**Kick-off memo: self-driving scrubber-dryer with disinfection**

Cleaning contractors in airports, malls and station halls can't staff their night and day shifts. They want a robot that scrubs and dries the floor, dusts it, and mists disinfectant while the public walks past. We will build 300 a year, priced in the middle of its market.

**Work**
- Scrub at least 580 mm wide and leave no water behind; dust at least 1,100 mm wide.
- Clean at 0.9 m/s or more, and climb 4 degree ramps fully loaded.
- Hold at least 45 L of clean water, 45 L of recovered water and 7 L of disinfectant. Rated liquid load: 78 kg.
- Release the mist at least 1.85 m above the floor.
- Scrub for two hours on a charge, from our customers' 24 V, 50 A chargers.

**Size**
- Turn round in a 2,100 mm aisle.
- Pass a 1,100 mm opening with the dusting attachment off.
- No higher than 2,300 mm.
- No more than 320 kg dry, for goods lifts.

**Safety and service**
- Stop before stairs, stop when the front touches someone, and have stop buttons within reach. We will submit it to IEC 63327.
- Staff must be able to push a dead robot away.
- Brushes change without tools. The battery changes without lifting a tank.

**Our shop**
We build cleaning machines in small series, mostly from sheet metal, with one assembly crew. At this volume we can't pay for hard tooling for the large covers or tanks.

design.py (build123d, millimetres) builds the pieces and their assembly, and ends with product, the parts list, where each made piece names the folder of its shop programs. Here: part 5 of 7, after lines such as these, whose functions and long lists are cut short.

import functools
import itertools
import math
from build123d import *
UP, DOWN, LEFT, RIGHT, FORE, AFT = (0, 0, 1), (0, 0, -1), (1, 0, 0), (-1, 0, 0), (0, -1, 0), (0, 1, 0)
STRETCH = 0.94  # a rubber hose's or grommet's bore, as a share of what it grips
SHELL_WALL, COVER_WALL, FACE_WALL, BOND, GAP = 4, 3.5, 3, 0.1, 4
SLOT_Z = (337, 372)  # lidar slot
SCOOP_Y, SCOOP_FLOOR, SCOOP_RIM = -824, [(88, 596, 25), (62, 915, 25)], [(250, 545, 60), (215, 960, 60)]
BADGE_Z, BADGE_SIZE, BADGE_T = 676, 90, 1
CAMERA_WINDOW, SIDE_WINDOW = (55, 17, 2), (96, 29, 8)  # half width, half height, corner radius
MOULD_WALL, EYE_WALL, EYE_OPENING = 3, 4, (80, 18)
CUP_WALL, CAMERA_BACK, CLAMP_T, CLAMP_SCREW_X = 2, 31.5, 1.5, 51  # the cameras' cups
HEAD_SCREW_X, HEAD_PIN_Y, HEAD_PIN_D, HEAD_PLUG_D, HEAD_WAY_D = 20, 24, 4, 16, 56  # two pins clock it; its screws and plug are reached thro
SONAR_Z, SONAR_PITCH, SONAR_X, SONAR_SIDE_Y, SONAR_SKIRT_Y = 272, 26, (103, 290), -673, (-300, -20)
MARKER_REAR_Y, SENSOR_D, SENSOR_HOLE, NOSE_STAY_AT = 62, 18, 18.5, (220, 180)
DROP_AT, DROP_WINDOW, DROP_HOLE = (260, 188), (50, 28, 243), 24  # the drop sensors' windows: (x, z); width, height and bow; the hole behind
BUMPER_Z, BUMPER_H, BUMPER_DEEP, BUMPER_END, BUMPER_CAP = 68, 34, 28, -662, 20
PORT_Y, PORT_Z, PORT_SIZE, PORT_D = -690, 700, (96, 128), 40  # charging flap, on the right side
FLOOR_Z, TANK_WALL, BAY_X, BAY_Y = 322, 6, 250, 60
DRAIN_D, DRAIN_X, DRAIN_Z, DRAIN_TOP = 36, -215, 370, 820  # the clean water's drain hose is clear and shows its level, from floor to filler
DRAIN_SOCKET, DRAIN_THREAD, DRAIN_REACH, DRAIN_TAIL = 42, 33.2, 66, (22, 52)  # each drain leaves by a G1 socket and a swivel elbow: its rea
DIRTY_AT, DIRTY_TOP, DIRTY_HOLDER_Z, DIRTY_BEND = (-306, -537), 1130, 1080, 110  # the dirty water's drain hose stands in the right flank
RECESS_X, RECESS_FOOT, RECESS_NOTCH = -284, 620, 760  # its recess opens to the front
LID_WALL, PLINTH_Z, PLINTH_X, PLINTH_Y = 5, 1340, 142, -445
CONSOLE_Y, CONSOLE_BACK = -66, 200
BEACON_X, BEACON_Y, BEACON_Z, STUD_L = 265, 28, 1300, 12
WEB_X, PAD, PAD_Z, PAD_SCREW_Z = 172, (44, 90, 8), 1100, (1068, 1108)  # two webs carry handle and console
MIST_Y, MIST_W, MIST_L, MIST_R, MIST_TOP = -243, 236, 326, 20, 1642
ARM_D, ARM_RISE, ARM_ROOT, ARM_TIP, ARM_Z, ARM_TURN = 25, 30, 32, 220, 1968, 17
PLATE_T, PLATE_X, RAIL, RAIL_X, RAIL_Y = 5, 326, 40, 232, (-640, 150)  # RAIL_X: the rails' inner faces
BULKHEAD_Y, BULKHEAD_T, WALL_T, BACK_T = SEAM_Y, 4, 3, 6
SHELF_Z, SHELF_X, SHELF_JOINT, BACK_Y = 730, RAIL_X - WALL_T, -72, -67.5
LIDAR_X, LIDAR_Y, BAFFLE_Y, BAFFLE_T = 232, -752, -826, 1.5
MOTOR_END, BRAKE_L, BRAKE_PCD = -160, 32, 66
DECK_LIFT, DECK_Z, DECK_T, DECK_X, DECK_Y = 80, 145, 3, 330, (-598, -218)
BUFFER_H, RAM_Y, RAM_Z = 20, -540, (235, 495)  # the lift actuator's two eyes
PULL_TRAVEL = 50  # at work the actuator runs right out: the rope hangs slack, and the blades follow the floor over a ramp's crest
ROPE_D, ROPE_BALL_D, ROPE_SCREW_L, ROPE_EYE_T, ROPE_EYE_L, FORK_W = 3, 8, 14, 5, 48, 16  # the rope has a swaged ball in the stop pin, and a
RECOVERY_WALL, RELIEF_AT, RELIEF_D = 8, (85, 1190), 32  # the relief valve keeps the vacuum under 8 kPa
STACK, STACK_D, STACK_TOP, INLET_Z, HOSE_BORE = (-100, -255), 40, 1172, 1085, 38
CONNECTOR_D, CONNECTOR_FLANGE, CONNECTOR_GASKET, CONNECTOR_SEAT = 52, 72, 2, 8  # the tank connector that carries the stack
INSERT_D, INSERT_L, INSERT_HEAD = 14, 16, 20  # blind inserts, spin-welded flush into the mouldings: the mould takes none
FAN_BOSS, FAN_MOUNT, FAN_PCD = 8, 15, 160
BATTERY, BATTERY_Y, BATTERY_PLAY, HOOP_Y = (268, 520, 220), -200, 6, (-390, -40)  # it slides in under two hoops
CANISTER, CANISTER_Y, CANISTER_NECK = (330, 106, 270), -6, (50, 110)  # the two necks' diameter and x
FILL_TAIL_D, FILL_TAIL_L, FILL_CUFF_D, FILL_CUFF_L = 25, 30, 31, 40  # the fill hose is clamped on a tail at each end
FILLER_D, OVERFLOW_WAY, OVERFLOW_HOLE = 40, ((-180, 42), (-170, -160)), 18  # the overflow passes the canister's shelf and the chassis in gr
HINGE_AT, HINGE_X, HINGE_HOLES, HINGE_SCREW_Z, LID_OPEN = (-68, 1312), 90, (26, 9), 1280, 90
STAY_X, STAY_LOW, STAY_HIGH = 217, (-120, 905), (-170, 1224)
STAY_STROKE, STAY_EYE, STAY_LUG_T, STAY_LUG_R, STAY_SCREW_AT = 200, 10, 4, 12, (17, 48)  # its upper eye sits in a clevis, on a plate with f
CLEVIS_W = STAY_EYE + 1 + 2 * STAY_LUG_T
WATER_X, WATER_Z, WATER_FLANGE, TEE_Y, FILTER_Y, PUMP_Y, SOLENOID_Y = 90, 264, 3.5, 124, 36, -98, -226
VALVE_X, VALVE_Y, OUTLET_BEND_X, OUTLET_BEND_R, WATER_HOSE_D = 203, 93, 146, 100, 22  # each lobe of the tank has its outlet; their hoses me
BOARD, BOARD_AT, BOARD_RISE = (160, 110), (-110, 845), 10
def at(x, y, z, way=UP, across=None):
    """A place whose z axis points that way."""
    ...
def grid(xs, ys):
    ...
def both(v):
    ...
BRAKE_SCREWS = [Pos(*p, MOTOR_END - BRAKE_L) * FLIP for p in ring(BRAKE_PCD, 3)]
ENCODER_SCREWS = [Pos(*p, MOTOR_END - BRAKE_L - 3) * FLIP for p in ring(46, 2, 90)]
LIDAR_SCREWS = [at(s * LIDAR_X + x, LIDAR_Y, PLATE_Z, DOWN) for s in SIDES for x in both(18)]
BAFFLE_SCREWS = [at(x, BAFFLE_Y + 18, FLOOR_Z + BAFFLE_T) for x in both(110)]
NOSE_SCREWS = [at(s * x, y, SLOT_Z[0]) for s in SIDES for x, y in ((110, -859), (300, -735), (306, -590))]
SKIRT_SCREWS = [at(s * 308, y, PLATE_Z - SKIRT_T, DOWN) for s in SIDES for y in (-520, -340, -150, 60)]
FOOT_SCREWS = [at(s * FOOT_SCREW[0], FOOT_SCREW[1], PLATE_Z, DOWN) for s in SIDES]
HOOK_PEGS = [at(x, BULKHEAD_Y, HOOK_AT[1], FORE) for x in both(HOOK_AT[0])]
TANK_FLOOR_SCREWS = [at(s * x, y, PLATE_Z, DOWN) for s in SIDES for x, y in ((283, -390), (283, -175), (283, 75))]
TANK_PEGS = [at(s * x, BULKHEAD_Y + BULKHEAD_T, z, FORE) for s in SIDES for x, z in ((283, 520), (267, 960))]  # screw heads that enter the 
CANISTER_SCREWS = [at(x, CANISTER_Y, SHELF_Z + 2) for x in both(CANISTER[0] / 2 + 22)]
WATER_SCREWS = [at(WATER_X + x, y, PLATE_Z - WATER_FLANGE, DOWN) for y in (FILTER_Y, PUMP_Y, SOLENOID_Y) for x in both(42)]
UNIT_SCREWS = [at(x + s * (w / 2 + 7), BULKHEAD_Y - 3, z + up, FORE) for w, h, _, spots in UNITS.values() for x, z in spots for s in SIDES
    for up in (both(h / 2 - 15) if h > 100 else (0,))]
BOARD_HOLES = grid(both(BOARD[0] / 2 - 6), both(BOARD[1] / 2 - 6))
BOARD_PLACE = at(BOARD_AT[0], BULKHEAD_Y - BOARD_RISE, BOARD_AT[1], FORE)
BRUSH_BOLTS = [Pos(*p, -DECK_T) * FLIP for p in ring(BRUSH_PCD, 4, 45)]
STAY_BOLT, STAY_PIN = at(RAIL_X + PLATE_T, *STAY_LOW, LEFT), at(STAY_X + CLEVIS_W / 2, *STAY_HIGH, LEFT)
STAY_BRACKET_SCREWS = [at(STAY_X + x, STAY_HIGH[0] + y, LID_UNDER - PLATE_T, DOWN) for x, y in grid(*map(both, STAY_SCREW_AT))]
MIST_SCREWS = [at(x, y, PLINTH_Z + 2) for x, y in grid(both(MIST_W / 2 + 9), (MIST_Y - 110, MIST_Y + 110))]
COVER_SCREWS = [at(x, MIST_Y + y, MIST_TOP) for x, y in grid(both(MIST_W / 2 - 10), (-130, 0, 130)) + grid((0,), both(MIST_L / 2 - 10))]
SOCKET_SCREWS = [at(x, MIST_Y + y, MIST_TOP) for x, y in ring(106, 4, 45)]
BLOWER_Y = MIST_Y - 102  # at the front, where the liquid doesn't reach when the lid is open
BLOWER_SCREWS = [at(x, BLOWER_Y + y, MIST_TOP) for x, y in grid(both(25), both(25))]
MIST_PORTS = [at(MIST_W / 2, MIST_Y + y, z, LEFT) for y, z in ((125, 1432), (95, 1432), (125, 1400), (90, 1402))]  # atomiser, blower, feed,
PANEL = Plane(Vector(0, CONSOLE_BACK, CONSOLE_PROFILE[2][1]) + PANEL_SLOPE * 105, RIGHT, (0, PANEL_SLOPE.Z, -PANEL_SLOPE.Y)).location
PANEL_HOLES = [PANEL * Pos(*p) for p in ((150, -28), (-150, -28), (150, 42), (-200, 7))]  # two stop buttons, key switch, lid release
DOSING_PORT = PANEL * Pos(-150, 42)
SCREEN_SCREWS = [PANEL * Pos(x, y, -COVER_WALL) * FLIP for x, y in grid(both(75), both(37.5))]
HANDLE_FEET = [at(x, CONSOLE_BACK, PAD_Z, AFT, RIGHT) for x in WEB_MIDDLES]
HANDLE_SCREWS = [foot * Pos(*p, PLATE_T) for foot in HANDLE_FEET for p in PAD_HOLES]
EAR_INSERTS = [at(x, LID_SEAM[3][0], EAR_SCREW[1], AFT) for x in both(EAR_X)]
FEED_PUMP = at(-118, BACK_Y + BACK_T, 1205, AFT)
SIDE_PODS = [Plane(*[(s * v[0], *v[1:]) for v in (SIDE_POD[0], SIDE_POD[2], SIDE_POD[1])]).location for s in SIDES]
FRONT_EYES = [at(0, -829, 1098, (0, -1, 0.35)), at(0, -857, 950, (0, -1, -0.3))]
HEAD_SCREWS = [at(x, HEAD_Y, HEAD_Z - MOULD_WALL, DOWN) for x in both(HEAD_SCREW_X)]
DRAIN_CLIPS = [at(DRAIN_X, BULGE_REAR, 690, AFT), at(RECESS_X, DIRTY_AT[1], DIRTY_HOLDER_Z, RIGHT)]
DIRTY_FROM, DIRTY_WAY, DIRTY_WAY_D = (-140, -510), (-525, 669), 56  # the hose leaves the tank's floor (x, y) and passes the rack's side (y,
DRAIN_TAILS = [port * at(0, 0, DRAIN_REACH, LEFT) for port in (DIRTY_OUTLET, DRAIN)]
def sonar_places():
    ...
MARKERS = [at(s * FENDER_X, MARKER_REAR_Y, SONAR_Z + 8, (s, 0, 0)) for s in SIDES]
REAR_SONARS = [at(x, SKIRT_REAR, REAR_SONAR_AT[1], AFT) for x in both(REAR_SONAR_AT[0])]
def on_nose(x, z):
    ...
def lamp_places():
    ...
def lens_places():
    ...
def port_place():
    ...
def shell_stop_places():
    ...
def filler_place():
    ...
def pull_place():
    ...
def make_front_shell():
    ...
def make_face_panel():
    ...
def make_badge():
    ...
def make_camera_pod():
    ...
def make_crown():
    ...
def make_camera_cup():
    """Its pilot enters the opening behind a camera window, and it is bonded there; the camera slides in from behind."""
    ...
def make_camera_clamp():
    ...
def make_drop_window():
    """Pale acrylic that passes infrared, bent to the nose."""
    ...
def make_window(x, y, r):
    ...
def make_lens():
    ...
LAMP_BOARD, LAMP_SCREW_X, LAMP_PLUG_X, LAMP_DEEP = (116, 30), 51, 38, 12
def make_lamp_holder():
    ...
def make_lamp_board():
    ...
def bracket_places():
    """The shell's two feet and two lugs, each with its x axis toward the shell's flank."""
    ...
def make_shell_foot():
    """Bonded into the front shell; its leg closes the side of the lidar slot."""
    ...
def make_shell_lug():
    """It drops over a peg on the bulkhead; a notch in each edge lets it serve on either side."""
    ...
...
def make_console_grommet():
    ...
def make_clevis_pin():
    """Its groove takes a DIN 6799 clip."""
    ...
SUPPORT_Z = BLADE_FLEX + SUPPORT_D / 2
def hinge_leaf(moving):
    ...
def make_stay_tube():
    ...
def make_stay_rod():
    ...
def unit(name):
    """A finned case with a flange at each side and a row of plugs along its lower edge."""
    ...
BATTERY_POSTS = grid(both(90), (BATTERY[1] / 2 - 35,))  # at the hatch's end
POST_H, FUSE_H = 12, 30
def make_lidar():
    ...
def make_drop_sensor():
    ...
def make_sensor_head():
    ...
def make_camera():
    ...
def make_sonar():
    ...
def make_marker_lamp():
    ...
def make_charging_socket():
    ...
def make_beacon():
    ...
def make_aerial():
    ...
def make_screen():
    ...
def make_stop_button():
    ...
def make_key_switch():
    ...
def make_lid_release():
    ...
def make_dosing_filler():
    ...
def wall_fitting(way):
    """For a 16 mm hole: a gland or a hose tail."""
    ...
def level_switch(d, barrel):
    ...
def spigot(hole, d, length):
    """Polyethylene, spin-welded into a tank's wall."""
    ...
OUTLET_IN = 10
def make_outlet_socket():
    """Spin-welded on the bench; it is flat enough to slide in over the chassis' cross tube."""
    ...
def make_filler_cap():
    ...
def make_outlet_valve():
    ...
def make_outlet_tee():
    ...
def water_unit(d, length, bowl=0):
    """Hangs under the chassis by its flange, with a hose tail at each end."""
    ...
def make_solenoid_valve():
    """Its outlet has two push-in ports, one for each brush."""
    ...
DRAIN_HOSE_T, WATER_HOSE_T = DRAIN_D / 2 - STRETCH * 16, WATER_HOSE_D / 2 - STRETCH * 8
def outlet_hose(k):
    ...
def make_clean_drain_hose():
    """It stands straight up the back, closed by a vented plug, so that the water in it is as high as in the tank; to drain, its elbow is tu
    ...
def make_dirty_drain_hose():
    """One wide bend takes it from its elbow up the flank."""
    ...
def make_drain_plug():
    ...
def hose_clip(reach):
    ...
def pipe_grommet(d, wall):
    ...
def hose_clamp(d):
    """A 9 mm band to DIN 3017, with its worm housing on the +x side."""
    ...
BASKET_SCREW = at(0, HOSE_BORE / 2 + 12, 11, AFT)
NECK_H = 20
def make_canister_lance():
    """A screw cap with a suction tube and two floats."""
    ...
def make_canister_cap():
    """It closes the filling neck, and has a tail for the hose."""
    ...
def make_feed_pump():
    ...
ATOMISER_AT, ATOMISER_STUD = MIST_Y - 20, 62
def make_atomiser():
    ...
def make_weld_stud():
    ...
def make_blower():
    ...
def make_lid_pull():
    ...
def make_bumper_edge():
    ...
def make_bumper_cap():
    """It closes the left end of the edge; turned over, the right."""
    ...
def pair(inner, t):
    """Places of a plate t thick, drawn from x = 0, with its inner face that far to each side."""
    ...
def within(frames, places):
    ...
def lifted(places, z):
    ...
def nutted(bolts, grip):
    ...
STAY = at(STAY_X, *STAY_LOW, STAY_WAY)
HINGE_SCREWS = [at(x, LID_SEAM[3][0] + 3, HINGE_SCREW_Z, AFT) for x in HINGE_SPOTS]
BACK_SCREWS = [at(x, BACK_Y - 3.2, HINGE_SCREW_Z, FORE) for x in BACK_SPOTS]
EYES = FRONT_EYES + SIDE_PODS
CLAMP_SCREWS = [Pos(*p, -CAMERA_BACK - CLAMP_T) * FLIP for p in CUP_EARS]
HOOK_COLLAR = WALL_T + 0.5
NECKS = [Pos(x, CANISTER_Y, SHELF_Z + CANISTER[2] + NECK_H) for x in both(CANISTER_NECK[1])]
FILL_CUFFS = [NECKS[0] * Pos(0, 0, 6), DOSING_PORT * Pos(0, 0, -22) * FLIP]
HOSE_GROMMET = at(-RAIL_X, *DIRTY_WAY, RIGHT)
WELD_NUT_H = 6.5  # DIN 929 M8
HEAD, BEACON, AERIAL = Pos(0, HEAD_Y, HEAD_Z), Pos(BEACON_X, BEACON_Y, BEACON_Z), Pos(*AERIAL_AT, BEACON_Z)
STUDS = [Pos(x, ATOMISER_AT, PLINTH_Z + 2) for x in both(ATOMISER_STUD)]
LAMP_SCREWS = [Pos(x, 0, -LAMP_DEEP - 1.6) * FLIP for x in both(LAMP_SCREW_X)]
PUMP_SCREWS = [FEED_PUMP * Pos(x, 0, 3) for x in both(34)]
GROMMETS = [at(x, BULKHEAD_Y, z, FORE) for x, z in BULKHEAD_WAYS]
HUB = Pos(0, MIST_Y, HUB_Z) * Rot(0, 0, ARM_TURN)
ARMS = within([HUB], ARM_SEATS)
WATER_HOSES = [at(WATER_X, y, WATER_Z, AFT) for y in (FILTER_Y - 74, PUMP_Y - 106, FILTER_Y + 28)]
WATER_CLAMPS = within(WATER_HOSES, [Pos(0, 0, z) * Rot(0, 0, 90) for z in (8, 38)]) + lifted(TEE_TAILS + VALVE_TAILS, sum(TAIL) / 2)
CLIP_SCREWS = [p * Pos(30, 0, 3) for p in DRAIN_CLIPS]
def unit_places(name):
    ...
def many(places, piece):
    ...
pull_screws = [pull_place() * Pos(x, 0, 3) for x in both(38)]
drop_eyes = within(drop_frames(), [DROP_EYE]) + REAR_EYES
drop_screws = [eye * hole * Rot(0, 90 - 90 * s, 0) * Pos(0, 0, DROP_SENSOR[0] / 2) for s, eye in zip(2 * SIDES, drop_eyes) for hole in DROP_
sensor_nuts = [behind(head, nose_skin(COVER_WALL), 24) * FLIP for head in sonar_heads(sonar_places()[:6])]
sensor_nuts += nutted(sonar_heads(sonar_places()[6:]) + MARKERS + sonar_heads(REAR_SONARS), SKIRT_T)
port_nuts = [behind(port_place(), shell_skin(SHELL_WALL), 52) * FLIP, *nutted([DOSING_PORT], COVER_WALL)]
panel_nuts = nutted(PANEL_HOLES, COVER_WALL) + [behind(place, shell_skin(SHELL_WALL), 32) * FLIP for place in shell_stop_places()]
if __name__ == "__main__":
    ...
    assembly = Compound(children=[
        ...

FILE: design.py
        Pos(0, CANISTER_Y, SHELF_Z) * make_canister_strap(),  # Canister strap-1
        *many(CANISTER_SCREWS, cap_screw(6, 12)),  # Canister screw
        NECKS[1] * make_canister_lance(),  # Canister lance-1
        NECKS[0] * make_canister_cap(),  # Canister cap-1
        *many(FILL_CUFFS, washer(STRETCH * FILL_TAIL_D, FILL_CUFF_D, FILL_CUFF_L)),  # Fill hose cuff
        *many(lifted(FILL_CUFFS, FILL_TAIL_L / 2), hose_clamp(FILL_CUFF_D)),  # Fill hose clamp
        FEED_PUMP * make_feed_pump(),  # Feed pump-1
        *many(PUMP_SCREWS, cap_screw(4, 8)),  # Feed pump screw
        make_clean_tank(),  # Clean tank-1
        *many(TIES, make_tank_tie()),  # Tank tie
        *many(SHORT_TIES, make_short_tie()),  # Short tank tie

        *many(TANK_INSERTS, make_blind_insert()),  # Tank insert
        *many(lifted(TANK_FLOOR_SCREWS, -PLATE_T), flanged_spacer(PLATE_T)),  # Tank spacer
        *many(lifted(TANK_FLOOR_SCREWS, SPACER_FLANGE), cap_screw(6, 16)),  # Tank screw
        *many(TANK_PEGS, cap_screw(6, 8)),  # Tank peg
        LEVEL_SWITCHES[0] * pipe_grommet(16, TANK_WALL),  # Port grommet-1
        LEVEL_SWITCHES[1] * pipe_grommet(16, RECOVERY_WALL),  # Switch grommet-1
        *many(lifted(LEVEL_SWITCHES, 3), level_switch(16, 16)),  # Level switch
        filler_place() * spigot(36, 38, 22),  # Filler neck-1
        filler_place() * make_filler_cap(),  # Filler cap-1
        *many(OUTLETS, make_outlet_socket()),  # Outlet socket
        *many(OUTLETS, make_outlet_valve()),  # Outlet valve
        outlet_hose(0),  # Left outlet hose-1
        outlet_hose(1),  # Right outlet hose-1
        Pos(WATER_X, TEE_Y, WATER_Z) * make_outlet_tee(),  # Outlet tee-1
        Pos(WATER_X, FILTER_Y) * water_unit(36, 56, 70),  # Water filter-1
        Pos(WATER_X, PUMP_Y) * water_unit(70, 120),  # Water pump-1
        Pos(WATER_X, SOLENOID_Y) * make_solenoid_valve(),  # Solenoid valve-1
        *many(WATER_SCREWS, cap_screw(4, 8)),  # Water screw
        *many(WATER_HOSES, tube(WATER_HOSE_D, WATER_HOSE_T, 46)),  # Water hose
        *many(WATER_CLAMPS, hose_clamp(WATER_HOSE_D)),  # Water hose clamp
        *many(lifted(DRAIN_TAILS, sum(DRAIN_TAIL) / 2), hose_clamp(DRAIN_D)),  # Drain hose clamp
        at(0, CONSOLE_BACK + 16, INLET_Z, AFT) * hose_clamp(46),  # Elbow clamp-1
        DRAIN_TAILS[1] * Pos(0, 0, DRAIN_TAIL[0]) * make_clean_drain_hose(),  # Clean drain hose-1
        make_dirty_drain_hose(),  # Dirty drain hose-1
        HOSE_GROMMET * grommet_ring(DIRTY_WAY_D, DIRTY_WAY_D - 8, WALL_T),  # Hose grommet-1
        Pos(*OVERFLOW_WAY[0], SHELF_Z) * grommet_ring(OVERFLOW_HOLE, 12, WALL_T),  # Shelf grommet-1
        Pos(*OVERFLOW_WAY[1], FLOOR_Z) * grommet_ring(OVERFLOW_HOLE, 12, PLATE_T),  # Chassis grommet-1
        Pos(*DIRTY_AT, DIRTY_TOP) * make_drain_plug(),  # Drain plug-1
        DRAIN_CLIPS[0] * hose_clip(DRAIN_REACH),  # Hose clip-1
        DRAIN_CLIPS[1] * hose_clip(RECESS_X - DIRTY_AT[0]),  # Hose holder-1
        *many(CLIP_SCREWS, button_screw(6, 12)),  # Clip screw

        *many(unit_places("computer"), unit("computer")),  # Computer
        *many(unit_places("modem"), unit("modem")),  # Modem
        *many(unit_places("safety relay"), unit("safety relay")),  # Safety relay
        *many(unit_places("motor driver"), unit("motor driver")),  # Motor driver
        *many(unit_places("fan driver"), unit("fan driver")),  # Fan driver
        *many(unit_places("charge relay"), unit("charge relay")),  # Charge relay
        *many(unit_places("converter"), unit("converter")),  # Converter
        *many(unit_places("contactor"), unit("contactor")),  # Contactor
        *many(unit_places("main fuse"), unit("main fuse")),  # Main fuse
        *many(unit_places("branch fuses"), unit("branch fuses")),  # Branch fuses
        *many(unit_places("return bar"), unit("return bar")),  # Return bar
        *many(UNIT_SCREWS, cap_screw(4, 8)),  # Unit screw
        *many([BOARD_PLACE * Pos(*p, -BOARD_RISE) for p in BOARD_HOLES], make_standoff()),  # Standoff
        BOARD_PLACE * make_io_board(),  # Control board-1
        *many([BOARD_PLACE * Pos(*p, 1.6) for p in BOARD_HOLES], cap_screw(3, 6)),  # Board screw
        *many(GROMMETS, grommet_ring(40, 32, BULKHEAD_T)),  # Grommet
        *many([Pos(x, LIDAR_Y, FLOOR_Z) for x in both(LIDAR_X)], make_lidar()),  # Lidar
        *many(LIDAR_SCREWS, cap_screw(4, 12)),  # Lidar screw
        *many(drop_eyes, make_drop_sensor()),  # Drop sensor
        *many(drop_screws, cap_screw(4, 25)),  # Drop sensor screw
        make_baffle(),  # Slot baffle-1
        *many(BAFFLE_SCREWS, cap_screw(5, 8)),  # Baffle screw

        make_bumper_edge(),  # Bumper edge-1
        *many([Pos(0, 0, BUMPER_Z) * Rot(0, turn, 0) for turn in (0, 180)], make_bumper_cap()),  # Bumper cap
        make_nose(),  # Nose-1
        *many([Pos(p.position.X, p.position.Y, FLOOR_Z) for p in NOSE_SCREWS], washer(5.3, 10, SLOT_Z[0] - COVER_WALL - FLOOR_Z)),  # Nose spacer
        *many(lifted(NOSE_SCREWS, BOND), button_screw(5, 20)),  # Nose screw
        *many(on_nose(*NOSE_STAY_AT), button_screw(5, 8)),  # Nose stay screw
        *many(lifted(on_nose(*DROP_AT), BOND), make_drop_window()),  # Drop window
        make_front_skirt(1),  # Left front skirt-1
        make_front_skirt(-1),  # Right front skirt-1
        make_skirt(1),  # Left skirt-1
        make_skirt(-1),  # Right skirt-1
        *many(SKIRT_SCREWS, button_screw(4, 6)),  # Skirt screw
        *many(sonar_places(), make_sonar()),  # Sonar
        *many(REAR_SONARS, make_sonar()),  # Rear sonar
        *many(MARKERS, make_marker_lamp()),  # Marker lamp
        *many(sensor_nuts, washer(SENSOR_D, 24, 4)),  # Sensor nut
        make_front_shell(),  # Front shell-1
        make_face_panel(),  # Face panel-1
        at(0, SCOOP_Y, BADGE_Z, FORE) * make_badge(),  # Badge-1
        make_camera_pod(),  # Camera pod-1
        make_crown(),  # Crown-1
        *many(EYES, make_camera()),  # Depth camera
        *many(FRONT_EYES, make_window(*CAMERA_WINDOW)),  # Camera window
        *many(EYES, make_camera_cup()),  # Camera cup
        *many(lifted(EYES, -CAMERA_BACK - CLAMP_T), make_camera_clamp()),  # Camera clamp
        *many(within(EYES, CLAMP_SCREWS), make_tapping_screw()),  # Camera screw
        HEAD * make_sensor_head(),  # Sensor head-1
        *many(HEAD_SCREWS, button_screw(4, 10)),  # Head screw
        *many(lamp_places(), make_lamp_holder()),  # Lamp holder
        *many(lens_places(), make_lens()),  # Lamp lens
        *many(lifted(lamp_places(), -LAMP_DEEP - 1.6), make_lamp_board()),  # Lamp board
        *many(within(lamp_places(), LAMP_SCREWS), make_tapping_screw()),  # Lamp screw
        port_place() * make_charging_socket(),  # Charging socket-1
        *many(port_nuts, nut(PORT_D, 46, 6)),  # Port nut
        *many(bracket_places()[0], make_shell_foot()),  # Shell foot
        *many(bracket_places()[1], make_shell_lug()),  # Shell lug
        *many(nutted(FOOT_SCREWS, PLATE_T + WALL_T), nut(6, 11, 5)),  # Shell weld nut
        *many(FOOT_SCREWS, cap_screw(6, 16)),  # Shell screw
        *many(HOOK_PEGS, flanged_spacer(HOOK_COLLAR)),  # Peg collar
        *many(lifted(HOOK_PEGS, HOOK_COLLAR + SPACER_FLANGE), cap_screw(6, 10)),  # Peg screw

        make_console(),  # Console-1
        mist_way_place() * make_console_grommet(),  # Console grommet-1
        *many([place * Rot(0, 0, turn) for place, turn in zip(EAR_INSERTS, (0, 180))], make_console_ear()),  # Console ear
        *many(lifted(EAR_INSERTS, WALL_T), button_screw(6, 12)),  # Ear screw
        *many(ear_screw_places(), button_screw(5, 8)),  # Console screw
        make_handle(),  # Handle-1
        *many(pair(WEB_X, PLATE_T), make_handle_lug()),  # Handle lug
        *many(HANDLE_FEET, make_handle_foot()),  # Handle foot
        *many(HANDLE_SCREWS, button_screw(6, 16)),  # Handle screw
        make_corner_cap(1),  # Left corner cap-1
        make_corner_cap(-1),  # Right corner cap-1
        BEACON * make_beacon(),  # Beacon-1
        AERIAL * make_aerial(),  # Aerial-1
        *many(nutted([BEACON, AERIAL], MOULD_WALL), nut(6, 10, 5.2, 1.8)),  # Stud nut
        SIDE_PODS[0] * make_side_pod(1),  # Left side pod-1
        SIDE_PODS[1] * make_side_pod(-1),  # Right side pod-1
        *many(SIDE_PODS, make_window(*SIDE_WINDOW)),  # Pod window
        PANEL * make_screen(),  # Touch screen-1
        *many(SCREEN_SCREWS, cap_screw(4, 10)),  # Screen screw
        *many(PANEL_HOLES[:2] + shell_stop_places(), make_stop_button()),  # Stop button
        PANEL_HOLES[2] * make_key_switch(),  # Key switch-1
        PANEL_HOLES[3] * make_lid_release(),  # Lid release-1
        DOSING_PORT * make_dosing_filler(),  # Disinfectant filler-1
        *many(panel_nuts, nut(22, 27, 6)),  # Panel nut

        make_lid(),  # Lid-1
        *many(lid_inserts(), make_blind_insert()),  # Lid insert
        pull_place() * make_lid_pull(),  # Lid pull-1
        *many(pull_screws, button_screw(6, 12)),  # Pull screw
        *many([Pos(x, 0) for x in both(HINGE_X)], hinge_leaf(True)),  # Hinge lid leaf
        *many([Pos(x, 0) for x in both(HINGE_X)], hinge_leaf(False)),  # Hinge frame leaf
        *many(HINGE_SCREWS, countersunk_screw(6, 12)),  # Hinge screw
        *many(BACK_SCREWS, countersunk_screw(5, 10)),  # Back screw
        make_stay_bracket(),  # Gas spring bracket-1
        *many([Pos(STAY_X, 0) * side for side in pair(CLEVIS_W / 2 - STAY_LUG_T, STAY_LUG_T)], make_stay_lug()),  # Gas spring lug
        *many(STAY_BRACKET_SCREWS, button_screw(6, 16)),  # Bracket screw
        STAY * make_stay_tube(),  # Gas spring-1
        STAY * make_stay_rod(),  # Gas spring rod-1
        STAY_PIN * make_clevis_pin(),  # Clevis pin-1
        *many(nutted([STAY_PIN], CLEVIS_W + 0.25), clip(6, 12, 0.7, 5.2)),  # Clevis clip
        STAY_BOLT * cap_screw(8, 35),  # Gas spring bolt-1
        *many(nutted([STAY_BOLT], PLATE_T + WALL_T), nut(8, 13, 6.8)),  # Pivot nut
        *many(nutted([STAY_BOLT], RAIL_X + PLATE_T - STAY_X + STAY_EYE / 2 + 0.2), nut(8, 13, 6.8, 2.4)),  # Gas spring nut

        make_mist_floor(),  # Mist box floor-1
        make_mist_wall(-1),  # Mist box front-1
        make_mist_wall(1),  # Mist box rear-1
        make_mist_rim(),  # Mist box rim-1
        *many(MIST_SCREWS, button_screw(6, 12)),  # Mist box screw
        *many(STUDS, make_weld_stud()),  # Weld stud
        Pos(0, ATOMISER_AT, PLINTH_Z + 2) * make_atomiser(),  # Atomiser-1
        *many(lifted(STUDS, 2), nut(4, 7, 3.2)),  # Atomiser nut
        *many(MIST_PORTS[:2], wall_fitting(5)),  # Mist box gland
        MIST_PORTS[2] * wall_fitting(6),  # Feed gland-1
        MIST_PORTS[3] * level_switch(16, 12),  # Basin switch-1
        *many(nutted(MIST_PORTS, MIST_T), nut(16, 20, 4)),  # Gland nut
        make_mist_gasket(),  # Mist box gasket-1
        *many(lifted(COVER_SCREWS, RIM_Z - MIST_TOP), washer(4.3, 8, GASKET_GAP)),  # Gasket spacer
        make_mist_cover(),  # Mist box cover-1
        *many(COVER_SCREWS, button_screw(4, 12)),  # Cover screw
        Pos(0, BLOWER_Y, MIST_TOP - 6) * make_blower(),  # Mist blower-1
        Pos(0, MIST_Y, MIST_TOP - 6) * make_mast_socket(),  # Mast socket-1
        *many(SOCKET_SCREWS + BLOWER_SCREWS, button_screw(4, 16)),  # Socket screw
        Pos(0, MIST_Y, MAST_Z[0]) * make_mast(),  # Mast-1
        HUB * make_nozzle_hub(),  # Nozzle hub-1
        *many(lifted(ARMS, ARM_ROOT), make_nozzle_arm()),  # Nozzle arm
    ])

    # ------------------------------------------------------------ the product

    def copies(name, first, last=None):
        """Copies 1 to first, or first to last."""
        return [f"{name}-{k}" for k in (range(first, last + 1) if last else range(1, first + 1))]

    def one(*names):
        return [f"{name}-1" for name in names]

    def nth(k, *names):
        return [f"{name}-{k}" for name in names]

    def made(material, finish, **more):
        return {"material": material, "finish": finish, **more}

    def bought(name, material, finish, grams, *threads, **more):
        return {"bought": name, "material": material, "finish": finish, "grams": grams, **({"threads": list(threads)} if threads else {}), **more}

    def thread(male, d, z0, z1, place=Pos(), pitch=None):
        ends = [list((place * Pos(0, 0, z)).position) for z in (z0, z1)]
        return {"male": male, "d": d, "pitch": pitch or {3: 0.5, 4: 0.7, 5: 0.8, 6: 1, 8: 1.25, 10: 1, 21: 1.814}.get(d, 1.5), "from": ends[0], "to": ends[1]}

    def standard(name, finish="stainless steel", **more):
        return {"bought": name, "finish": finish, **more}

    def put(names, way=None, travel=60, **more):
        return {"put": names, **({"from": list(way), "travel": travel} if way else {}), **more}

    def pushed(name, places, travel=30, first=1, back=False):
        """Steps for copies that come in along their own axes, one step a direction."""
        ways = {}
        for k, place in enumerate(places, first):
            way = Plane(place).z_dir * (-1 if back else 1)
            ways.setdefault(tuple(round(v, 5) + 0.0 for v in way), []).append(f"{name}-{k}")
        return [put(names, way, travel) for way, names in ways.items()]

    def group(name, *steps):
        return {"group": name, "steps": list(steps)}

    def joined(how, others, *names):
        return [[name, others, how] for name in names]

    def each(how, count, a, b):
        return [[f"{a}-{k}", f"{b}-{k}", how] for k in range(1, count + 1)]

    GREY, DARK, GLOSS, BLACK = "#707376 plastic", "#55585c paint", "#0c0d10 plastic", "#1b1c1e plastic"
    STEEL, STAINLESS, ALUMINIUM = "mild steel S235", "stainless steel 304", "aluminium 6061-T6"
    FRAME = made(STEEL, "#2a2c2e paint")
    RED_RUBBER = made("rubber NR", "#c8423c rubber")
    GEAR_MOTOR = "brushless planetary gear motor 24 V 300 W, gearbox 30:1, 84 rpm, 30 N m, hollow shaft 20"
    BRUSH_MOTOR = "brush gear motor 24 V 375 W, 12:1, 240 rpm, 15 N m, IP55"
    DECK_RAM, PULL_RAM = (f"electric linear actuator 24 V, 1100 N, 15 mm/s, stroke {stroke}, with end switches and potentiometer" for stroke in (150, PULL_TRAVEL))
    BRAKE = "motor holding brake, spring-applied, 2 N m, 24 V 15 W, with detented hand release, inductive release switch and encoder seat"
    CASTOR = "twin-wheel swivel castor, plate 100 x 85, 100 x 25 polyurethane, 250 kg"
    SUCTION_FAN = "bypass vacuum motor 24 V 500 W, three fan stages, with muffler"
    GAS_SPRING = "lockable gas spring with eyes 8/22, stroke 200, 100 N, locks both ways to 1500 N, damped ends, with Bowden release head"
    HINGE, BRUSH, MOP = "stainless flush hinge 70 x 3", "disc scrubbing brush 320, polypropylene, with steel drive plate", "dust mop head 1200, looped yarn"
    BLIND_INSERT = bought("flush spin-weld blind insert 14 x 16 with a moulded-in stainless bush M6", "HDPE", BLACK, 5, thread(False, 6, 0, 4 - INSERT_L))
    SUPPORT = "fixed castor 36 x 15 on a stem M8 x 30, 25 kg"
    PANEL_THREAD = thread(True, 22, 0, -20)

    made_pieces = {
        **dict.fromkeys(("Chassis plate", "Rail", "Cross tube", "Axle plate", "Castor cheek", "Castor seat", "Hanger", "Slotted hanger", "Bumper post", "Bumper plate",
            "Bulkhead", "Drip roof", "Nose stay", "Drop sensor bracket", "Upper lug", "Rack side", "Rack post", "Shelf rail", "Pulley guard", "Back plate", "Console stay",
            "Console pad", "Console ear", "Canister shelf", "Battery stop", "Shelf", "Shell lug", "Deck carrier", "Lower lug", "Deck link", "Battery strap",
            "Canister strap", "Blade strap", "Rear drop bracket", "Rack doubler", "Battery clamp"), FRAME),
        **dict.fromkeys(("Shell foot", "Isolator panel"), made(STEEL, "#707376 paint")),
        "Slot baffle": made(STEEL, "#3c4046 paint"),
        **dict.fromkeys(("Handle", "Handle lug", "Handle foot"), made(STEEL, "black paint")),
        **dict.fromkeys(("Bearing housing", "Wheel shaft", "Swing stop pin"), made("steel C45", "zinc steel")),
        "Bearing spacer": made(STEEL, "zinc steel"),
        "Wheel": made(ALUMINIUM, "#d4d4d0 paint"),
        "Tyre": made("rubber NR", "#77766f rubber"),
        "Hub cap": made("acetal (POM)", "#dcdcd8 plastic"),
        "Rope pulley": made("acetal (POM)", "white plastic"),
        "End roller": made("acetal (POM)", "#8a8c8e plastic"),
        **dict.fromkeys(("Deck", "Swing plate", "Squeegee top", "Front rib", "Rear rib", "Suction port", "Front band", "Rear band", "Gas spring bracket", "Gas spring lug",
            "Kingpin", "Link pin", "Boom pin", "Spray plate"), made(STAINLESS, "stainless steel")),
        **dict.fromkeys(("Brush hub", "Squeegee boom", "Mop frame", "Mop arm"), made(ALUMINIUM, "aluminium")),
        **dict.fromkeys(("Side blade", "Front blade", "Rear blade"), RED_RUBBER),
        **dict.fromkeys(("Front shell", "Nose", "Console"), made("ABS", GREY)),
        **dict.fromkeys(("Clean tank", "Lid"), made("HDPE", GREY)),
        "Recovery tank": made("HDPE", "#4a4d50 plastic"),
        **dict.fromkeys(("Tank tie", "Short tank tie"), made("HDPE", BLACK)),
        "Battery pad": made("rubber NR", "black rubber"),
        **dict.fromkeys(("Left skirt", "Right skirt", "Left front skirt", "Right front skirt", "Battery hatch"), made("aluminium 5052-H32", "#707376 paint")),
        "Camera clamp": made("aluminium 5052-H32", "aluminium"),
        "Face panel": made("PC", GLOSS),
        **dict.fromkeys(("Camera pod", "Crown"), made("ABS", GLOSS)),
        **dict.fromkeys(("Left side pod", "Right side pod", "Left corner cap", "Right corner cap"), made("ABS", "#5c5f62 plastic")),
        **dict.fromkeys(("Camera cup", "Lamp holder"), made("ABS", BLACK)),
        **dict.fromkeys(("Camera window", "Pod window"), made("acrylic", "#15161a plastic")),
        "Lamp lens": made("acrylic", "#e4f2ff plastic"),
        "Drop window": made("acrylic", "#d2d2cc plastic"),
        "Badge": made("acrylic", "#d8d8d8 plastic"),
        **dict.fromkeys(("Lamp board", "Control board"), made("FR4", "green plastic")),
        **dict.fromkeys(("Stack pipe", "Inlet pipe", "Float cage"), made("PVC", "grey plastic")),
        "Mist box gasket": made("foam", "black rubber"),
        **dict.fromkeys(("Mist box floor", "Mist box front", "Mist box rear", "Mist box rim"), made("stainless steel 316", DARK)),
        "Mist box cover": made("PP", BLACK),
        **dict.fromkeys(("Mast socket", "Mast", "Nozzle hub", "Nozzle arm"), made("ABS", "#55585c plastic")),
    }

    # Screws in tapped holes go in with threadlocker; those of the mist box, and the tanks' outlets and drains, with thread sealant.
    screws = {
        "ISO4762 M3x6": ["Board screw"], "ISO4762 M3x8": ["Encoder screw"],
        "ISO4762 M4x8": ["Unit screw", "Feed pump screw", "Water screw", "Fan screw", "Isolator screw"], "ISO4762 M4x10": ["Screen screw"],
        "ISO4762 M4x12": ["Lidar screw"], "ISO4762 M4x25": ["Drop sensor screw"], "ISO4762 M4x40": ["Brake screw"],
        "ISO4762 M5x8": ["Baffle screw", "Battery screw", "Panel screw"], "ISO4762 M6x8": ["Mop stop screw", "Tank peg", "Drive screw", "Deck screw"],
        "ISO4762 M6x10": ["Buffer screw", "Peg screw"], "ISO4762 M6x12": ["Shelf screw", "Canister screw", "Recovery screw"],
        "ISO4762 M6x16": ["Shell screw", "Tank screw"], "ISO4762 M6x25": ["Rope bolt"], "ISO4762 M6x70": ["Hanger bolt"], "ISO4762 M8x12": ["Castor bolt", "Battery clamp bolt"],
        "ISO4762 M8x16": ["Brush motor bolt", "Hub bolt"], "ISO4762 M8x30": ["Drive bolt"], "ISO4762 M8x35": ["Gas spring bolt"],
        "ISO7380 M4x6": ["Skirt screw"], "ISO7380 M4x10": ["Band screw", "Head screw"], "ISO7380 M4x12": ["Cover screw"], "ISO7380 M4x16": ["Socket screw"],
        "ISO7380 M5x8": ["Nose stay screw", "Console screw"], "ISO7380 M5x16": ["Blade screw"], "ISO7380 M5x20": ["Nose screw"],
        "ISO7380 M6x12": ["Clip screw", "Pull screw", "Mist box screw", "Ear screw", "Hatch screw"], "ISO7380 M6x16": ["Handle screw", "Bracket screw"],
        "ISO7380 M6x20": ["Spray plate screw"],
        "ISO7380 M8x16": ["Kingpin screw"], "ISO7380 M8x20": ["Wheel bolt"], "ISO10642 M5x10": ["Back screw"], "ISO10642 M6x12": ["Hinge screw"],
        "ISO4026 M6x16": ["Pitch screw"], "TAPPING 2.9x9.5": ["Lamp screw", "Camera screw"], "ISO7040 M5": ["Blade nut"],
        "ISO7040 M6": ["Actuator nut", "Hanger nut", "Stud nut", "Spray plate nut", "Rope nut"], "ISO7040 M8": ["Gas spring nut"], "ISO4032 M4": ["Atomiser nut"],
        "ISO4032 M6": ["Pitch nut"], "ISO4032 M8": ["Pivot nut", "Support nut", "Spring nut", "Battery foot nut"], "ISO4035 M10x1": ["Nozzle nut"], "ISO7089 M8": ["Actuator washer"],
        "DIN6799 6": ["Clevis clip"], "DIN6799 9": ["Link clip", "Boom clip"], "MAGNET 12x8": ["Hub magnet"], "BEARING 6205": ["Bearing outer ring", "Bearing inner ring"],
    }

    bought_pieces = {
        **{name: standard(size) for size, names in screws.items() for name in names},
        "Drive motor": bought(GEAR_MOTOR, "aluminium and steel", "black paint", 3600, *[thread(False, 4, -BRAKE_L, -BRAKE_L - 10, p) for p in BRAKE_SCREWS]),
        "Drive rotor": bought(GEAR_MOTOR, "steel", "steel", 750),
        "Drive output": bought(GEAR_MOTOR, "steel", "steel", 400),
        "Brake body": bought(BRAKE, "steel", "zinc steel", 600, *[thread(False, 3, -3, -11, p) for p in ENCODER_SCREWS]),
        "Brake disc": bought(BRAKE, "steel", "black linings", 53),
        "Brake release": bought(BRAKE, "steel", "#d02018 paint", 240),
        "Release switch": bought(BRAKE, "plastic", BLACK, 20),
        "Encoder": bought("magnetic shaft encoder 5 V, 4096 counts", "plastic", BLACK, 40),
        "Encoder magnet": bought("diametric ring magnet 8 x 2.5", "neodymium", "nickel", 1),
        "Shaft circlip": bought("external circlip DIN 471 25 x 1.2", "spring steel", "blackened steel", 2, flexible=True),
        "Cap ring": standard("ORING 60x2", "black rubber"),
        "Shaft seal": bought("radial shaft seal 32 x 52 x 7", "rubber NBR", "black rubber", 14),
        "Motor key": bought("parallel key DIN 6885 A 6 x 6 x 25", "steel", "steel", 7),
        "Wheel key": bought("parallel key DIN 6885 A 8 x 7 x 20", "steel", "steel", 8),
        "Brush key": bought("parallel key DIN 6885 A 6 x 6 x 18", "steel", "steel", 5),
        "Wheel washer": bought("large washer 8.4 x 32 x 3", "stainless steel", "stainless steel", 18),
        "Kingpin washer": bought("large washer 8.4 x 40 x 3", "stainless steel", "stainless steel", 28),
        "Hub washer": bought("large washer ISO 7093 8.4 x 24 x 2", "stainless steel", "stainless steel", 6),
        "Stop pin washer": bought("large washer 10.5 x 35 x 2", "stainless steel", "stainless steel", 14),
        "Spray plate washer": bought("sealing washer 6.2 x 16 x 2, EPDM on stainless steel", "stainless steel", "stainless steel", 2),
        "Shell weld nut": bought("weld nut DIN 929 M6", "steel", "zinc steel", 3, thread(False, 6, 0, 5)),
        "Squeegee weld nut": bought("weld nut DIN 929 M8", "stainless steel", "stainless steel", 6, thread(False, 8, 0, WELD_NUT_H)),
        "Fan boss": bought("round weld boss M4, 15 x 8", "steel", "zinc steel", 10, thread(False, 4, 0, FAN_BOSS)),
        "Support fork": bought(SUPPORT, "stainless steel", "stainless steel", 48, thread(True, 8, SUPPORT_Z + 23, SUPPORT_Z + 53)),
        "Support wheel": bought(SUPPORT, "polyurethane", "#8a8c8e plastic", 17),
        "Castor plate": bought(CASTOR, "steel", "zinc steel", 550),
        "Castor fork": bought(CASTOR, "steel", "zinc steel", 700),
        "Castor wheels": bought(CASTOR, "polyurethane", "#4a4c4e rubber", 650),
        "Brush motor": bought(BRUSH_MOTOR, "aluminium and steel", "black paint", 6900, *[thread(False, 8, -DECK_T, -17, p) for p in BRUSH_BOLTS]),
        "Brush shaft": bought(BRUSH_MOTOR, "steel", "steel", 200, thread(False, 8, -33.5, -16)),
        "Brush block": bought(BRUSH, "PP", BLACK, 1050),
        "Brush plate": bought(BRUSH, "steel", "zinc steel", 65),
        "Bristles": bought(BRUSH, "PP bristles", "#2c2c30 plastic", 450),
        "Water nozzle": bought("push-in fitting M10 x 1 for 8 tube", "brass", "brass", 18, thread(True, 10, 0, -8)),
        "Deck buffer": bought("rubber buffer 25 x 20, M6 female at both ends", "rubber NR", "black rubber", 26, thread(False, 6, 0, 7),
            thread(False, 6, BUFFER_H, BUFFER_H - 7)),
        "Fan buffer": bought("rubber buffer 15 x 15, M4 male and female", "rubber NR", "black rubber", 7, thread(True, 4, 0, -10),
            thread(False, 4, FAN_MOUNT, FAN_MOUNT - 5)),

        "Link bush": bought("flanged polymer bush 12 x 14 x 7", "PA6", "#c9b25a plastic", 1),
        "Boom bush": bought("flanged polymer bush 12 x 14 x 12", "PA6", "#c9b25a plastic", 1),
        "Kingpin bush": bought("flanged polymer bush 30 x 34 x 16", "PA6", "#c9b25a plastic", 6),
        "Deck actuator": bought(DECK_RAM, "aluminium and zinc", "aluminium", 790),
        "Deck actuator rod": bought(DECK_RAM, "stainless steel", "chrome", 280),
        "Squeegee actuator": bought(PULL_RAM, "aluminium and zinc", "aluminium", 660),
        "Squeegee actuator rod": bought(PULL_RAM, "stainless steel", "chrome", 200),
        "Actuator spacer": bought("spacer sleeve 6.4 x 12 x 16", "aluminium", "aluminium", 4),
        "Gasket spacer": bought("spacer sleeve 4.3 x 8 x 2", "stainless steel 316", "stainless steel", 0.6),
        "Nose spacer": bought("spacer sleeve 5.3 x 10 x 11.5", "PA6", BLACK, 1),
        **{name: bought(f"flanged spacer 6.4 x 10 x {length}, flange 18 x 2", "stainless steel", "stainless steel", 5)
            for name, length in (("Recovery spacer", WALL_T), ("Tank spacer", PLATE_T), ("Peg collar", HOOK_COLLAR))},
        "Centring spring": bought("extension spring 3 x 22, free length 125, 4 N/mm", "stainless spring steel 301", "stainless steel", 90),
        "Rope screw": bought("hollow screw M10 x 1 x 14 for 3 mm wire rope", "stainless steel", "stainless steel", 13, thread(True, 10, 0, -ROPE_SCREW_L)),
        "Rope ball": bought("swaged ball 8 for 3 mm wire rope", "stainless steel", "stainless steel", 2),
        "Rope eye": bought("swaged eye 6.2 for 3 mm wire rope", "stainless steel", "stainless steel", 13),
        "Clevis pin": bought("grooved clevis pin 8 x 22", "stainless steel", "stainless steel", 10),
        "Battery foot": bought("rubber-faced adjusting foot M8 x 40 with a hexagon socket, base 30, 100 kg", "steel", "zinc steel", 30, thread(True, 8, 10, 50)),
        "Roller screw": bought("shoulder screw ISO 7379 10 x 20, M8", "stainless steel", "stainless steel", 24, thread(True, 8, -20, -33)),
        "Spring screw": bought("shoulder screw ISO 7379 10 x 16, M8", "stainless steel", "stainless steel", 22, thread(True, 8, -16, -29)),
        "Mop pivot screw": bought("shoulder screw ISO 7379 10 x 10, M8", "stainless steel", "stainless steel", 19, thread(True, 8, -10, -23)),
        "Actuator bolt": bought("shoulder screw ISO 7379 8 x 35, M6, class 12.9, plated", "steel", "zinc steel", 22, thread(True, 6, -35, -46)),
        "Mop plunger": bought("index plunger M10 x 1 with a 5 mm pin and a rest position", "stainless steel", "stainless steel", 24, thread(True, 10, 0, -7)),
        "Squeegee knob": bought("star knob 50, M8 x 20", "PA6", BLACK, 42, thread(True, 8, 0, -20)),
        "Mop sleeve": bought(MOP, "fabric", "#2f4a72 fabric", 250),
        "Mop fringe": bought(MOP, "fabric", "#39435c fabric", 750),
        "Battery": bought("lithium iron phosphate battery 24 V 200 Ah with protection board and thermistor", "cells in a steel case", "#24447a paint", 45000,
            *[thread(False, 8, BATTERY[2], BATTERY[2] + POST_H, Pos(*p)) for p in BATTERY_POSTS]),
        "Terminal fuse": bought("insulated battery terminal fuse 150 A, M8", "plastic and copper", "#b02018 plastic", 70, thread(True, 8, POST_H, 2)),
        "Terminal boot": bought("battery terminal boot 20", "rubber EPDM", "black rubber", 6),
        "Isolator": bought("battery isolator switch 24 V 200 A, IP66, with covered studs", "plastic and copper", "#b02018 plastic", 190),
        "Isolator grommet": bought("rubber grommet 16 x 9 for 4 mm sheet", "rubber EPDM", "black rubber", 2),
        "Shelf insert": bought("closed-end rivet nut M6 with a thin head, grip 0.5 to 3", "stainless steel", "stainless steel", 5, thread(False, 6, 0, -17)),
        **dict.fromkeys(("Recovery insert", "Tank insert", "Lid insert"), BLIND_INSERT),
        "Mouth seal": bought("push-on edge seal with a hollow sponge bead, 70 N/m, for an 8 mm edge", "foam", "black rubber", 130),  # the bead is drawn solid
        "Tank connector": bought("tank connector M52 x 2 with a solvent-weld socket for 40 pipe", "PVC", "grey plastic", 110,
            thread(True, CONNECTOR_D, RECOVERY_WALL, -16, pitch=2)),
        "Connector gasket": bought("flat gasket 52 x 72 x 2.4", "rubber EPDM", "black rubber", 6),
        "Connector nut": bought("back nut M52 x 2", "PVC", "grey plastic", 17, thread(False, CONNECTOR_D, 0, 8, pitch=2)),
        "Relief valve": bought("vacuum relief valve, push-in 32, opens at 8 kPa", "PP", BLACK, 35),
        "Relief grommet": bought("tank grommet for 32 pipe", "rubber EPDM", "black rubber", 11),
        "Inlet grommet": bought("tank grommet for 38 pipe", "rubber EPDM", "black rubber", 13),
        "Return bend": bought("solvent-weld return bend for 40 pipe", "PVC", "grey plastic", 160),
        "Inlet bend": bought("solvent-weld bend 45 degrees for 38 pipe", "PVC", "grey plastic", 52),
        "Cage pin": bought("PVC rod 4 x 58", "PVC", "grey plastic", 1),
        "Float ball": bought("weighted float ball 48", "PP", "white plastic", 32),
        "Float screen": bought("snap-on mesh screen 60 x 130, 0.5 mm stainless mesh in a frame", "PP", "white plastic", 45),
        "Debris basket": bought("strainer basket 70 x 130 for 38 pipe", "PP", BLACK, 70, thread(False, 5, -3, -12, BASKET_SCREW)),
        "Basket screw": bought("knurled thumb screw M5 x 12", "PA6", BLACK, 2, thread(True, 5, 0, -12)),
        "Inlet elbow": bought("elbow cuff for 38 pipe and 38 spiral hose", "rubber EPDM", "black rubber", 115),
        "Hose cuff": bought("straight cuff for 38 pipe and 38 spiral hose", "rubber EPDM", "black rubber", 45),
        "Drain socket": bought("spin-weld tank boss G1", "HDPE", BLACK, 11, thread(False, DRAIN_THREAD, -TANK_WALL, 10, pitch=2.309)),
        "Drain spigot": bought("swivel elbow G1 with a hose tail 32", "PP", BLACK, 58, thread(True, DRAIN_THREAD, -4, 10, pitch=2.309)),
        "Outlet socket": bought("flush spin-weld socket G1/2", "HDPE", BLACK, 6, thread(False, 21, -OUTLET_IN, 4)),
        "Filler neck": bought("spin-weld filler neck 38", "HDPE", BLACK, 15, thread(True, 38, 6, 22, pitch=3)),
        "Filler cap": bought("vented screw cap 38", "PP", "#2458a8 plastic", 14, thread(False, 38, 6, 22, pitch=3)),
        "Suction fan": bought(SUCTION_FAN, "aluminium and steel", "zinc steel", 1900),
        "Suction fan rotor": bought(SUCTION_FAN, "aluminium and steel", "aluminium", 700),
        "Fan seal": bought("sponge rubber ring 36 x 70 x 9", "foam", "black rubber", 4),
        "Disinfectant canister": bought("flat canister 8 L with two necks", "HDPE", "white plastic", 480,
            *[thread(True, CANISTER_NECK[0], CANISTER[2] + 4, CANISTER[2] + NECK_H, Pos(x, 0), 3) for x in both(CANISTER_NECK[1])]),
        "Canister cap": bought("screw cap 50 with a seal and a hose tail 25", "PP", "white plastic", 24, thread(False, CANISTER_NECK[0], -16, 0, pitch=3)),
        "Fill hose cuff": bought("moulded-on cuff of a stretch hose 25, 150 to 500 long", "rubber EPDM", "#d8dcdc rubber", 15),
        "Canister lance": bought("suction lance 50 with overflow and two float switches 24 V, full and empty", "PP", "white plastic", 95,
            thread(False, CANISTER_NECK[0], -16, 0, pitch=3)),
        "Feed pump": bought("reversible peristaltic pump 24 V 12 W, 30 L/h", "plastic", BLACK, 220),
        "Level switch": bought("side float switch 24 V, push-in 16", "PP", "white plastic", 20),
        **{name: bought(f"tank grommet for 16 pipe and a {wall} mm wall", "rubber EPDM", "black rubber", 5)
            for name, wall in (("Port grommet", TANK_WALL), ("Switch grommet", RECOVERY_WALL))},
        "Basin switch": bought("side float switch 24 V, M16", "PP", BLACK, 20, thread(True, 16, 0, -12)),
        "Outlet valve": bought("swivel angle shut-off valve G1/2, hose 12", "PP", BLACK, 70, thread(True, 21, 2 - OUTLET_IN, 4)),
        "Outlet tee": bought("hose tee, bore 12", "PP", BLACK, 10),
        "Water filter": bought("bowl strainer 80 mesh, hose 12", "PP", "#c8ccd0 plastic", 150),
        "Water pump": bought("diaphragm pump 24 V 30 W, 1 L/min, hose 12", "plastic and steel", BLACK, 750),
        "Solenoid valve": bought("water solenoid valve 24 V 8 W, hose 12 in, two 8 out", "PA6", BLACK, 180),
        "Clean drain hose": bought("clear drain and level hose 32 x 430 with a vented plug", "soft PVC rubber", "clear", 210),
        "Dirty drain hose": bought("drain hose 32 x 565, bend radius 110", "rubber EPDM", "black rubber", 310),
        "Drain plug": bought("hose plug 32", "PP", BLACK, 25),
        **{name: bought(f"rubber grommet 18 x 12 for {t} mm sheet", "rubber EPDM", "black rubber", 2) for name, t in (("Shelf grommet", WALL_T), ("Chassis grommet", PLATE_T))},
        "Hose grommet": bought("rubber grommet 56 x 48 for 3 mm sheet", "rubber EPDM", "black rubber", 9),
        **{name: bought(f"push-on hose 16 x 3, {length} long", "rubber EPDM", "black rubber", grams)
            for name, length, grams in (("Water hose", 46, 10), ("Left outlet hose", 90, 20), ("Right outlet hose", 270, 60))},
        **{name: bought(f"worm-drive hose clamp DIN 3017, {size} x 9", "stainless steel", "stainless steel", grams)
            for name, size, grams in (("Water hose clamp", "16-27", 14), ("Fill hose clamp", "25-40", 17), ("Drain hose clamp", "30-45", 19), ("Elbow clamp", "32-50", 20))},
        "Hose clip": bought("stand-off hose clip 36", "PA6", BLACK, 14),
        "Hose holder": bought("low hose clip 36", "PA6", BLACK, 10),
        "Computer": bought("fanless navigation computer 12 V 45 W with inertial unit", "aluminium", "black paint", 2000),
        "Modem": bought("mobile and wireless modem 12 V 4 W", "aluminium", "black paint", 200),
        "Safety relay": bought("two-channel safety relay 24 V with bumper, drop, sonar, brake release and pilot inputs, and forward and reverse outputs", "plastic",
            "#e0c020 plastic", 380),
        "Charge relay": bought("charge relay 24 V 60 A with a 50 A strip fuse, coil fed by the charger's pilot", "plastic and copper", BLACK, 170),
        "Motor driver": bought("dual motor driver 24 V 2 x 40 A, CAN, with brake outputs, and forward and reverse inhibits", "aluminium", "aluminium", 950),
        "Fan driver": bought("motor driver 24 V 30 A, CAN", "aluminium", "aluminium", 350),
        "Converter": bought("DC converter 24 V to 12 V 8 A and 5 V 3 A", "aluminium", "aluminium", 260),
        "Contactor": bought("DC contactor 24 V 150 A", "plastic and copper", BLACK, 450),
        "Main fuse": bought("fuse holder with 125 A strip fuse and a 7.5 A blade fuse", "plastic and copper", BLACK, 130),
        "Branch fuses": bought("fuse block with four strip fuses: 60, 70, 30 and 20 A", "plastic and copper", BLACK, 190),
        "Return bar": bought("covered bus bar 150 A", "plastic and copper", BLACK, 120),
        "Standoff": bought("hexagon standoff M3 x 10, male and female", "brass", "brass", 2, thread(True, 3, 0, -5), thread(False, 3, BOARD_RISE, BOARD_RISE - 6)),
        "Grommet": bought("rubber grommet 40 x 32 for 4 mm sheet", "rubber EPDM", "black rubber", 6),
        "Console grommet": bought("sealing grommet 25 for 3.5 mm sheet, with four bores", "rubber EPDM", "black rubber", 3),
        "Drop sensor": bought("time-of-flight distance switch 24 V, 2 m, 2 ms, IP67", "plastic", BLACK, 35),
        "Lidar": bought("planar lidar 12 V 4 W, 270 degrees, Ethernet", "aluminium and PC", GLOSS, 250, *[thread(False, 4, 0, 9, Pos(x, 0)) for x in both(18)]),
        "Sensor head": bought("wide-angle 3D lidar 12 V 6 W, Ethernet, with an M12 plug and two locating pins", "aluminium and PC", GLOSS, 260,
            *[thread(False, 4, 0, 9, Pos(x, 0)) for x in both(HEAD_SCREW_X)]),
        "Depth camera": bought("stereo depth camera 90 x 25 x 25, USB", "aluminium", "black paint", 75),
        **{name: bought(f"twin ultrasonic {kind}, IP67, barrels M18 x 1", "plastic", "#2a2c2e plastic", 22,
            *[thread(True, SENSOR_D, 0, -20, Pos(x, 0), 1) for x in both(SONAR_PITCH / 2)])
            for name, kind in (("Sonar", "sensor 5 V"), ("Rear sonar", "sensor 24 V with a switched output, 0.9 m, 45 degree beam, taught background"))},
        "Marker lamp": bought("oval marker lamp 24 V 1 W, barrel M18 x 1", "PC", "#d2d2cc plastic", 12, thread(True, SENSOR_D, 0, -16, pitch=1)),
        "Sensor nut": bought("knurled lock nut M18 x 1", "PA6", BLACK, 1, thread(False, SENSOR_D, 0, 4, pitch=1)),
        "Charging socket": bought("charging socket 24 V 50 A with pilot contact and flap, barrel M40", "plastic", BLACK, 160, thread(True, PORT_D, 0, -20)),
        "Port nut": bought("lock nut M40 x 1.5", "PA6", BLACK, 6, thread(False, PORT_D, 0, 6)),
        "Bumper edge": bought("pressure-sensitive safety edge 34, formed to the bow, 8.2 kilohm", "rubber EPDM", "#232426 rubber", 950),
        "Bumper cap": bought("end cap for safety edge 34", "rubber EPDM", "#232426 rubber", 20),
        "Beacon": bought("LED beacon 24 V 3 W, stud M6", "PC", "#f07818 plastic", 110, thread(True, 6, 0, -STUD_L)),
        "Aerial": bought("whip aerial, stud M6", "plastic", BLACK, 25, thread(True, 6, 0, -STUD_L)),
        "Touch screen": bought("touch screen 8 inch 12 V 6 W, IP65", "glass and aluminium", GLOSS, 650,
            *[thread(False, 4, 0, 8, Pos(*p)) for p in grid(both(75), both(37.5))]),
        "Stop button": bought("mushroom stop switch, IP65, two channels, 24 V 6 A, for a 22 mm hole", "plastic", "#d02018 plastic", 60, PANEL_THREAD),
        "Key switch": bought("key switch 22 mm, 24 V 6 A", "plastic and zinc", "chrome", 65, PANEL_THREAD),
        "Lid release": bought("push button 22 mm for a gas spring's Bowden release", "plastic and zinc", "chrome", 45, PANEL_THREAD),
        "Disinfectant filler": bought("panel filler M40 with cap and a hose tail 25", "PP", "#2458a8 plastic", 45, thread(True, FILLER_D, 0, -20)),
        "Panel nut": bought("panel nut M22 x 1.5", "PA6", BLACK, 3, thread(False, 22, 0, 6)),
        "Lid pull": bought("ledge pull 96", "PA6", BLACK, 18),
        "Hinge lid leaf": bought(HINGE, "stainless steel", "black paint", 75),
        "Hinge frame leaf": bought(HINGE, "stainless steel", "black paint", 65),
        "Gas spring": bought(GAS_SPRING, "steel", "black paint", 260),
        "Gas spring rod": bought(GAS_SPRING, "steel", "chrome", 120),
        "Weld stud": bought("weld stud M4 x 10", "stainless steel 316", "stainless steel", 1, thread(True, 4, 1, 10)),
        "Atomiser": bought("ultrasonic atomiser 24 V 150 W, six 1.7 MHz discs, 3 L/h, with dry-run cut-out", "stainless steel", "stainless steel", 1100),
        "Mist box gland": bought("gland M16 for one 5 mm cable, IP68", "PA6", BLACK, 7, thread(True, 16, 0, -9)),
        "Feed gland": bought("gland M16 for 6 mm tube, IP68", "PA6", BLACK, 7, thread(True, 16, 0, -9)),
        "Gland nut": bought("lock nut M16 x 1.5", "PA6", BLACK, 2, thread(False, 16, 0, 4)),
        "Mist blower": bought("fan 60 x 25, 24 V 3 W, IP68", "plastic", BLACK, 70, *[thread(False, 4, 0, -25, Pos(*p)) for p in grid(both(25), both(25))]),
    }

    def wheel_body(k):
        return nth(k, "Wheel", "Tyre", "Wheel shaft", "Drive output", "Bearing spacer", "Shaft circlip", "Motor key", "Wheel key", "Wheel washer", "Wheel bolt",
            "Hub cap", "Cap ring") + copies("Bearing inner ring", 2 * k - 1, 2 * k)

    def brush_body(k):
        return nth(k, "Brush shaft", "Brush key", "Brush hub", "Hub washer", "Hub bolt", "Brush block", "Bristles", "Brush plate") + copies("Drive screw", 3 * k - 2,
            3 * k) + copies("Hub magnet", 3 * k - 2, 3 * k)

    bodies = {
        "frame": one("Chassis plate"),
        "left wheel": wheel_body(1), "right wheel": wheel_body(2),
        "left rotor": nth(1, "Drive rotor", "Brake disc", "Encoder magnet"), "right rotor": nth(2, "Drive rotor", "Brake disc", "Encoder magnet"),
        "left release": ["Brake release-1"], "right release": ["Brake release-2"],
        "castor fork": one("Castor fork"), "castor wheels": one("Castor wheels"),
        "lower links": copies("Deck link", 2) + copies("Link bush", 4), "upper links": copies("Deck link", 3, 4) + copies("Link bush", 5, 8),
        "deck": [*one("Deck", "Deck carrier"), *copies("Brush motor", 2), *copies("Brush motor bolt", 8), *copies("Water nozzle", 2),
            *copies("Side blade", 2), *copies("Blade strap", 2),
                 *copies("Blade screw", 8), *copies("Blade nut", 8), *copies("Nozzle nut", 2), *copies("Deck buffer", 4), *copies("Deck screw", 4),
                 *copies("Buffer screw", 4), *copies("Lower lug", 2), *copies("Link pin", 3, 4), *copies("Link clip", 5, 8)],
        "left brush": brush_body(1), "right brush": brush_body(2),
        "deck pin": one("Actuator bolt", "Actuator nut") + copies("Actuator washer", 2), "boom pin": one("Boom pin") + copies("Boom clip", 2),
        "deck actuator": one("Deck actuator"), "deck rod": one("Deck actuator rod"), "squeegee rod": one("Squeegee actuator rod", "Rope eye", "Rope bolt", "Rope nut"),
        "boom": [*one("Squeegee boom", "Swing stop pin", "Stop pin washer", "Rope screw", "Rope ball", "Centring spring"), *copies("Boom bush", 2), *copies("Kingpin bush", 2)],
        "squeegee": [*one("Swing plate", "Kingpin", "Kingpin washer", "Kingpin screw", "Spring screw", "Spring nut", "Squeegee top", "Front rib", "Rear rib",
            "Suction port", "Hose cuff", "Front blade", "Rear blade", "Front band", "Rear band"), *copies("Pitch screw", 4), *copies("Pitch nut", 4),
                     *copies("Band screw", 10), *copies("Roller screw", 2), *copies("Squeegee knob", 2), *copies("Squeegee weld nut", 4), *copies("Support fork", 2),
                     *copies("Support nut", 4)],
        "left roller": ["End roller-1"], "right roller": ["End roller-2"], "left support": ["Support wheel-1"], "right support": ["Support wheel-2"],
        "rope pulley": one("Rope pulley"),
        "mop": one("Mop frame", "Mop sleeve", "Mop fringe") + copies("Mop arm", 2) + copies("Mop plunger", 2),
        "fan rotor": one("Suction fan rotor"), "float": one("Float ball"),
        "lid": [*one("Lid", "Lid pull", "Gas spring bracket", "Mist box floor", "Mist box front", "Mist box rear", "Mist box rim", "Atomiser", "Basin switch", "Feed gland",
            "Mist box gasket", "Mist box cover", "Mist blower",
                     "Mast socket", "Mast", "Nozzle hub", "Clevis pin", "Clevis clip"), *copies("Gas spring lug", 2), *copies("Lid insert", len(lid_inserts())), *copies("Pull screw", 2),
                     *copies("Hinge lid leaf", 2),
                *copies("Hinge screw", 4), *copies("Bracket screw", 4), *copies("Mist box screw", 4), *copies("Weld stud", 2), *copies("Atomiser nut", 2),
                *copies("Mist box gland", 2), *copies("Gland nut", 4),
                *copies("Cover screw", 8), *copies("Gasket spacer", 8), *copies("Socket screw", 8), *copies("Nozzle arm", 4)],
        "gas spring rod": one("Gas spring rod"), "gas spring": one("Gas spring"),
    }

    def hinge(name, on, moves, point, axis, **more):
        return {"name": name, "type": "hinge", "on": on, "moves": moves, "at": list(point), "axis": list(axis), **more}

    def slide(name, on, moves, point, axis, travel, back=0, **more):
        return {"name": name, "type": "slide", "on": on, "moves": moves, "at": list(point), "axis": list(axis), "range": [-back, travel], **more}
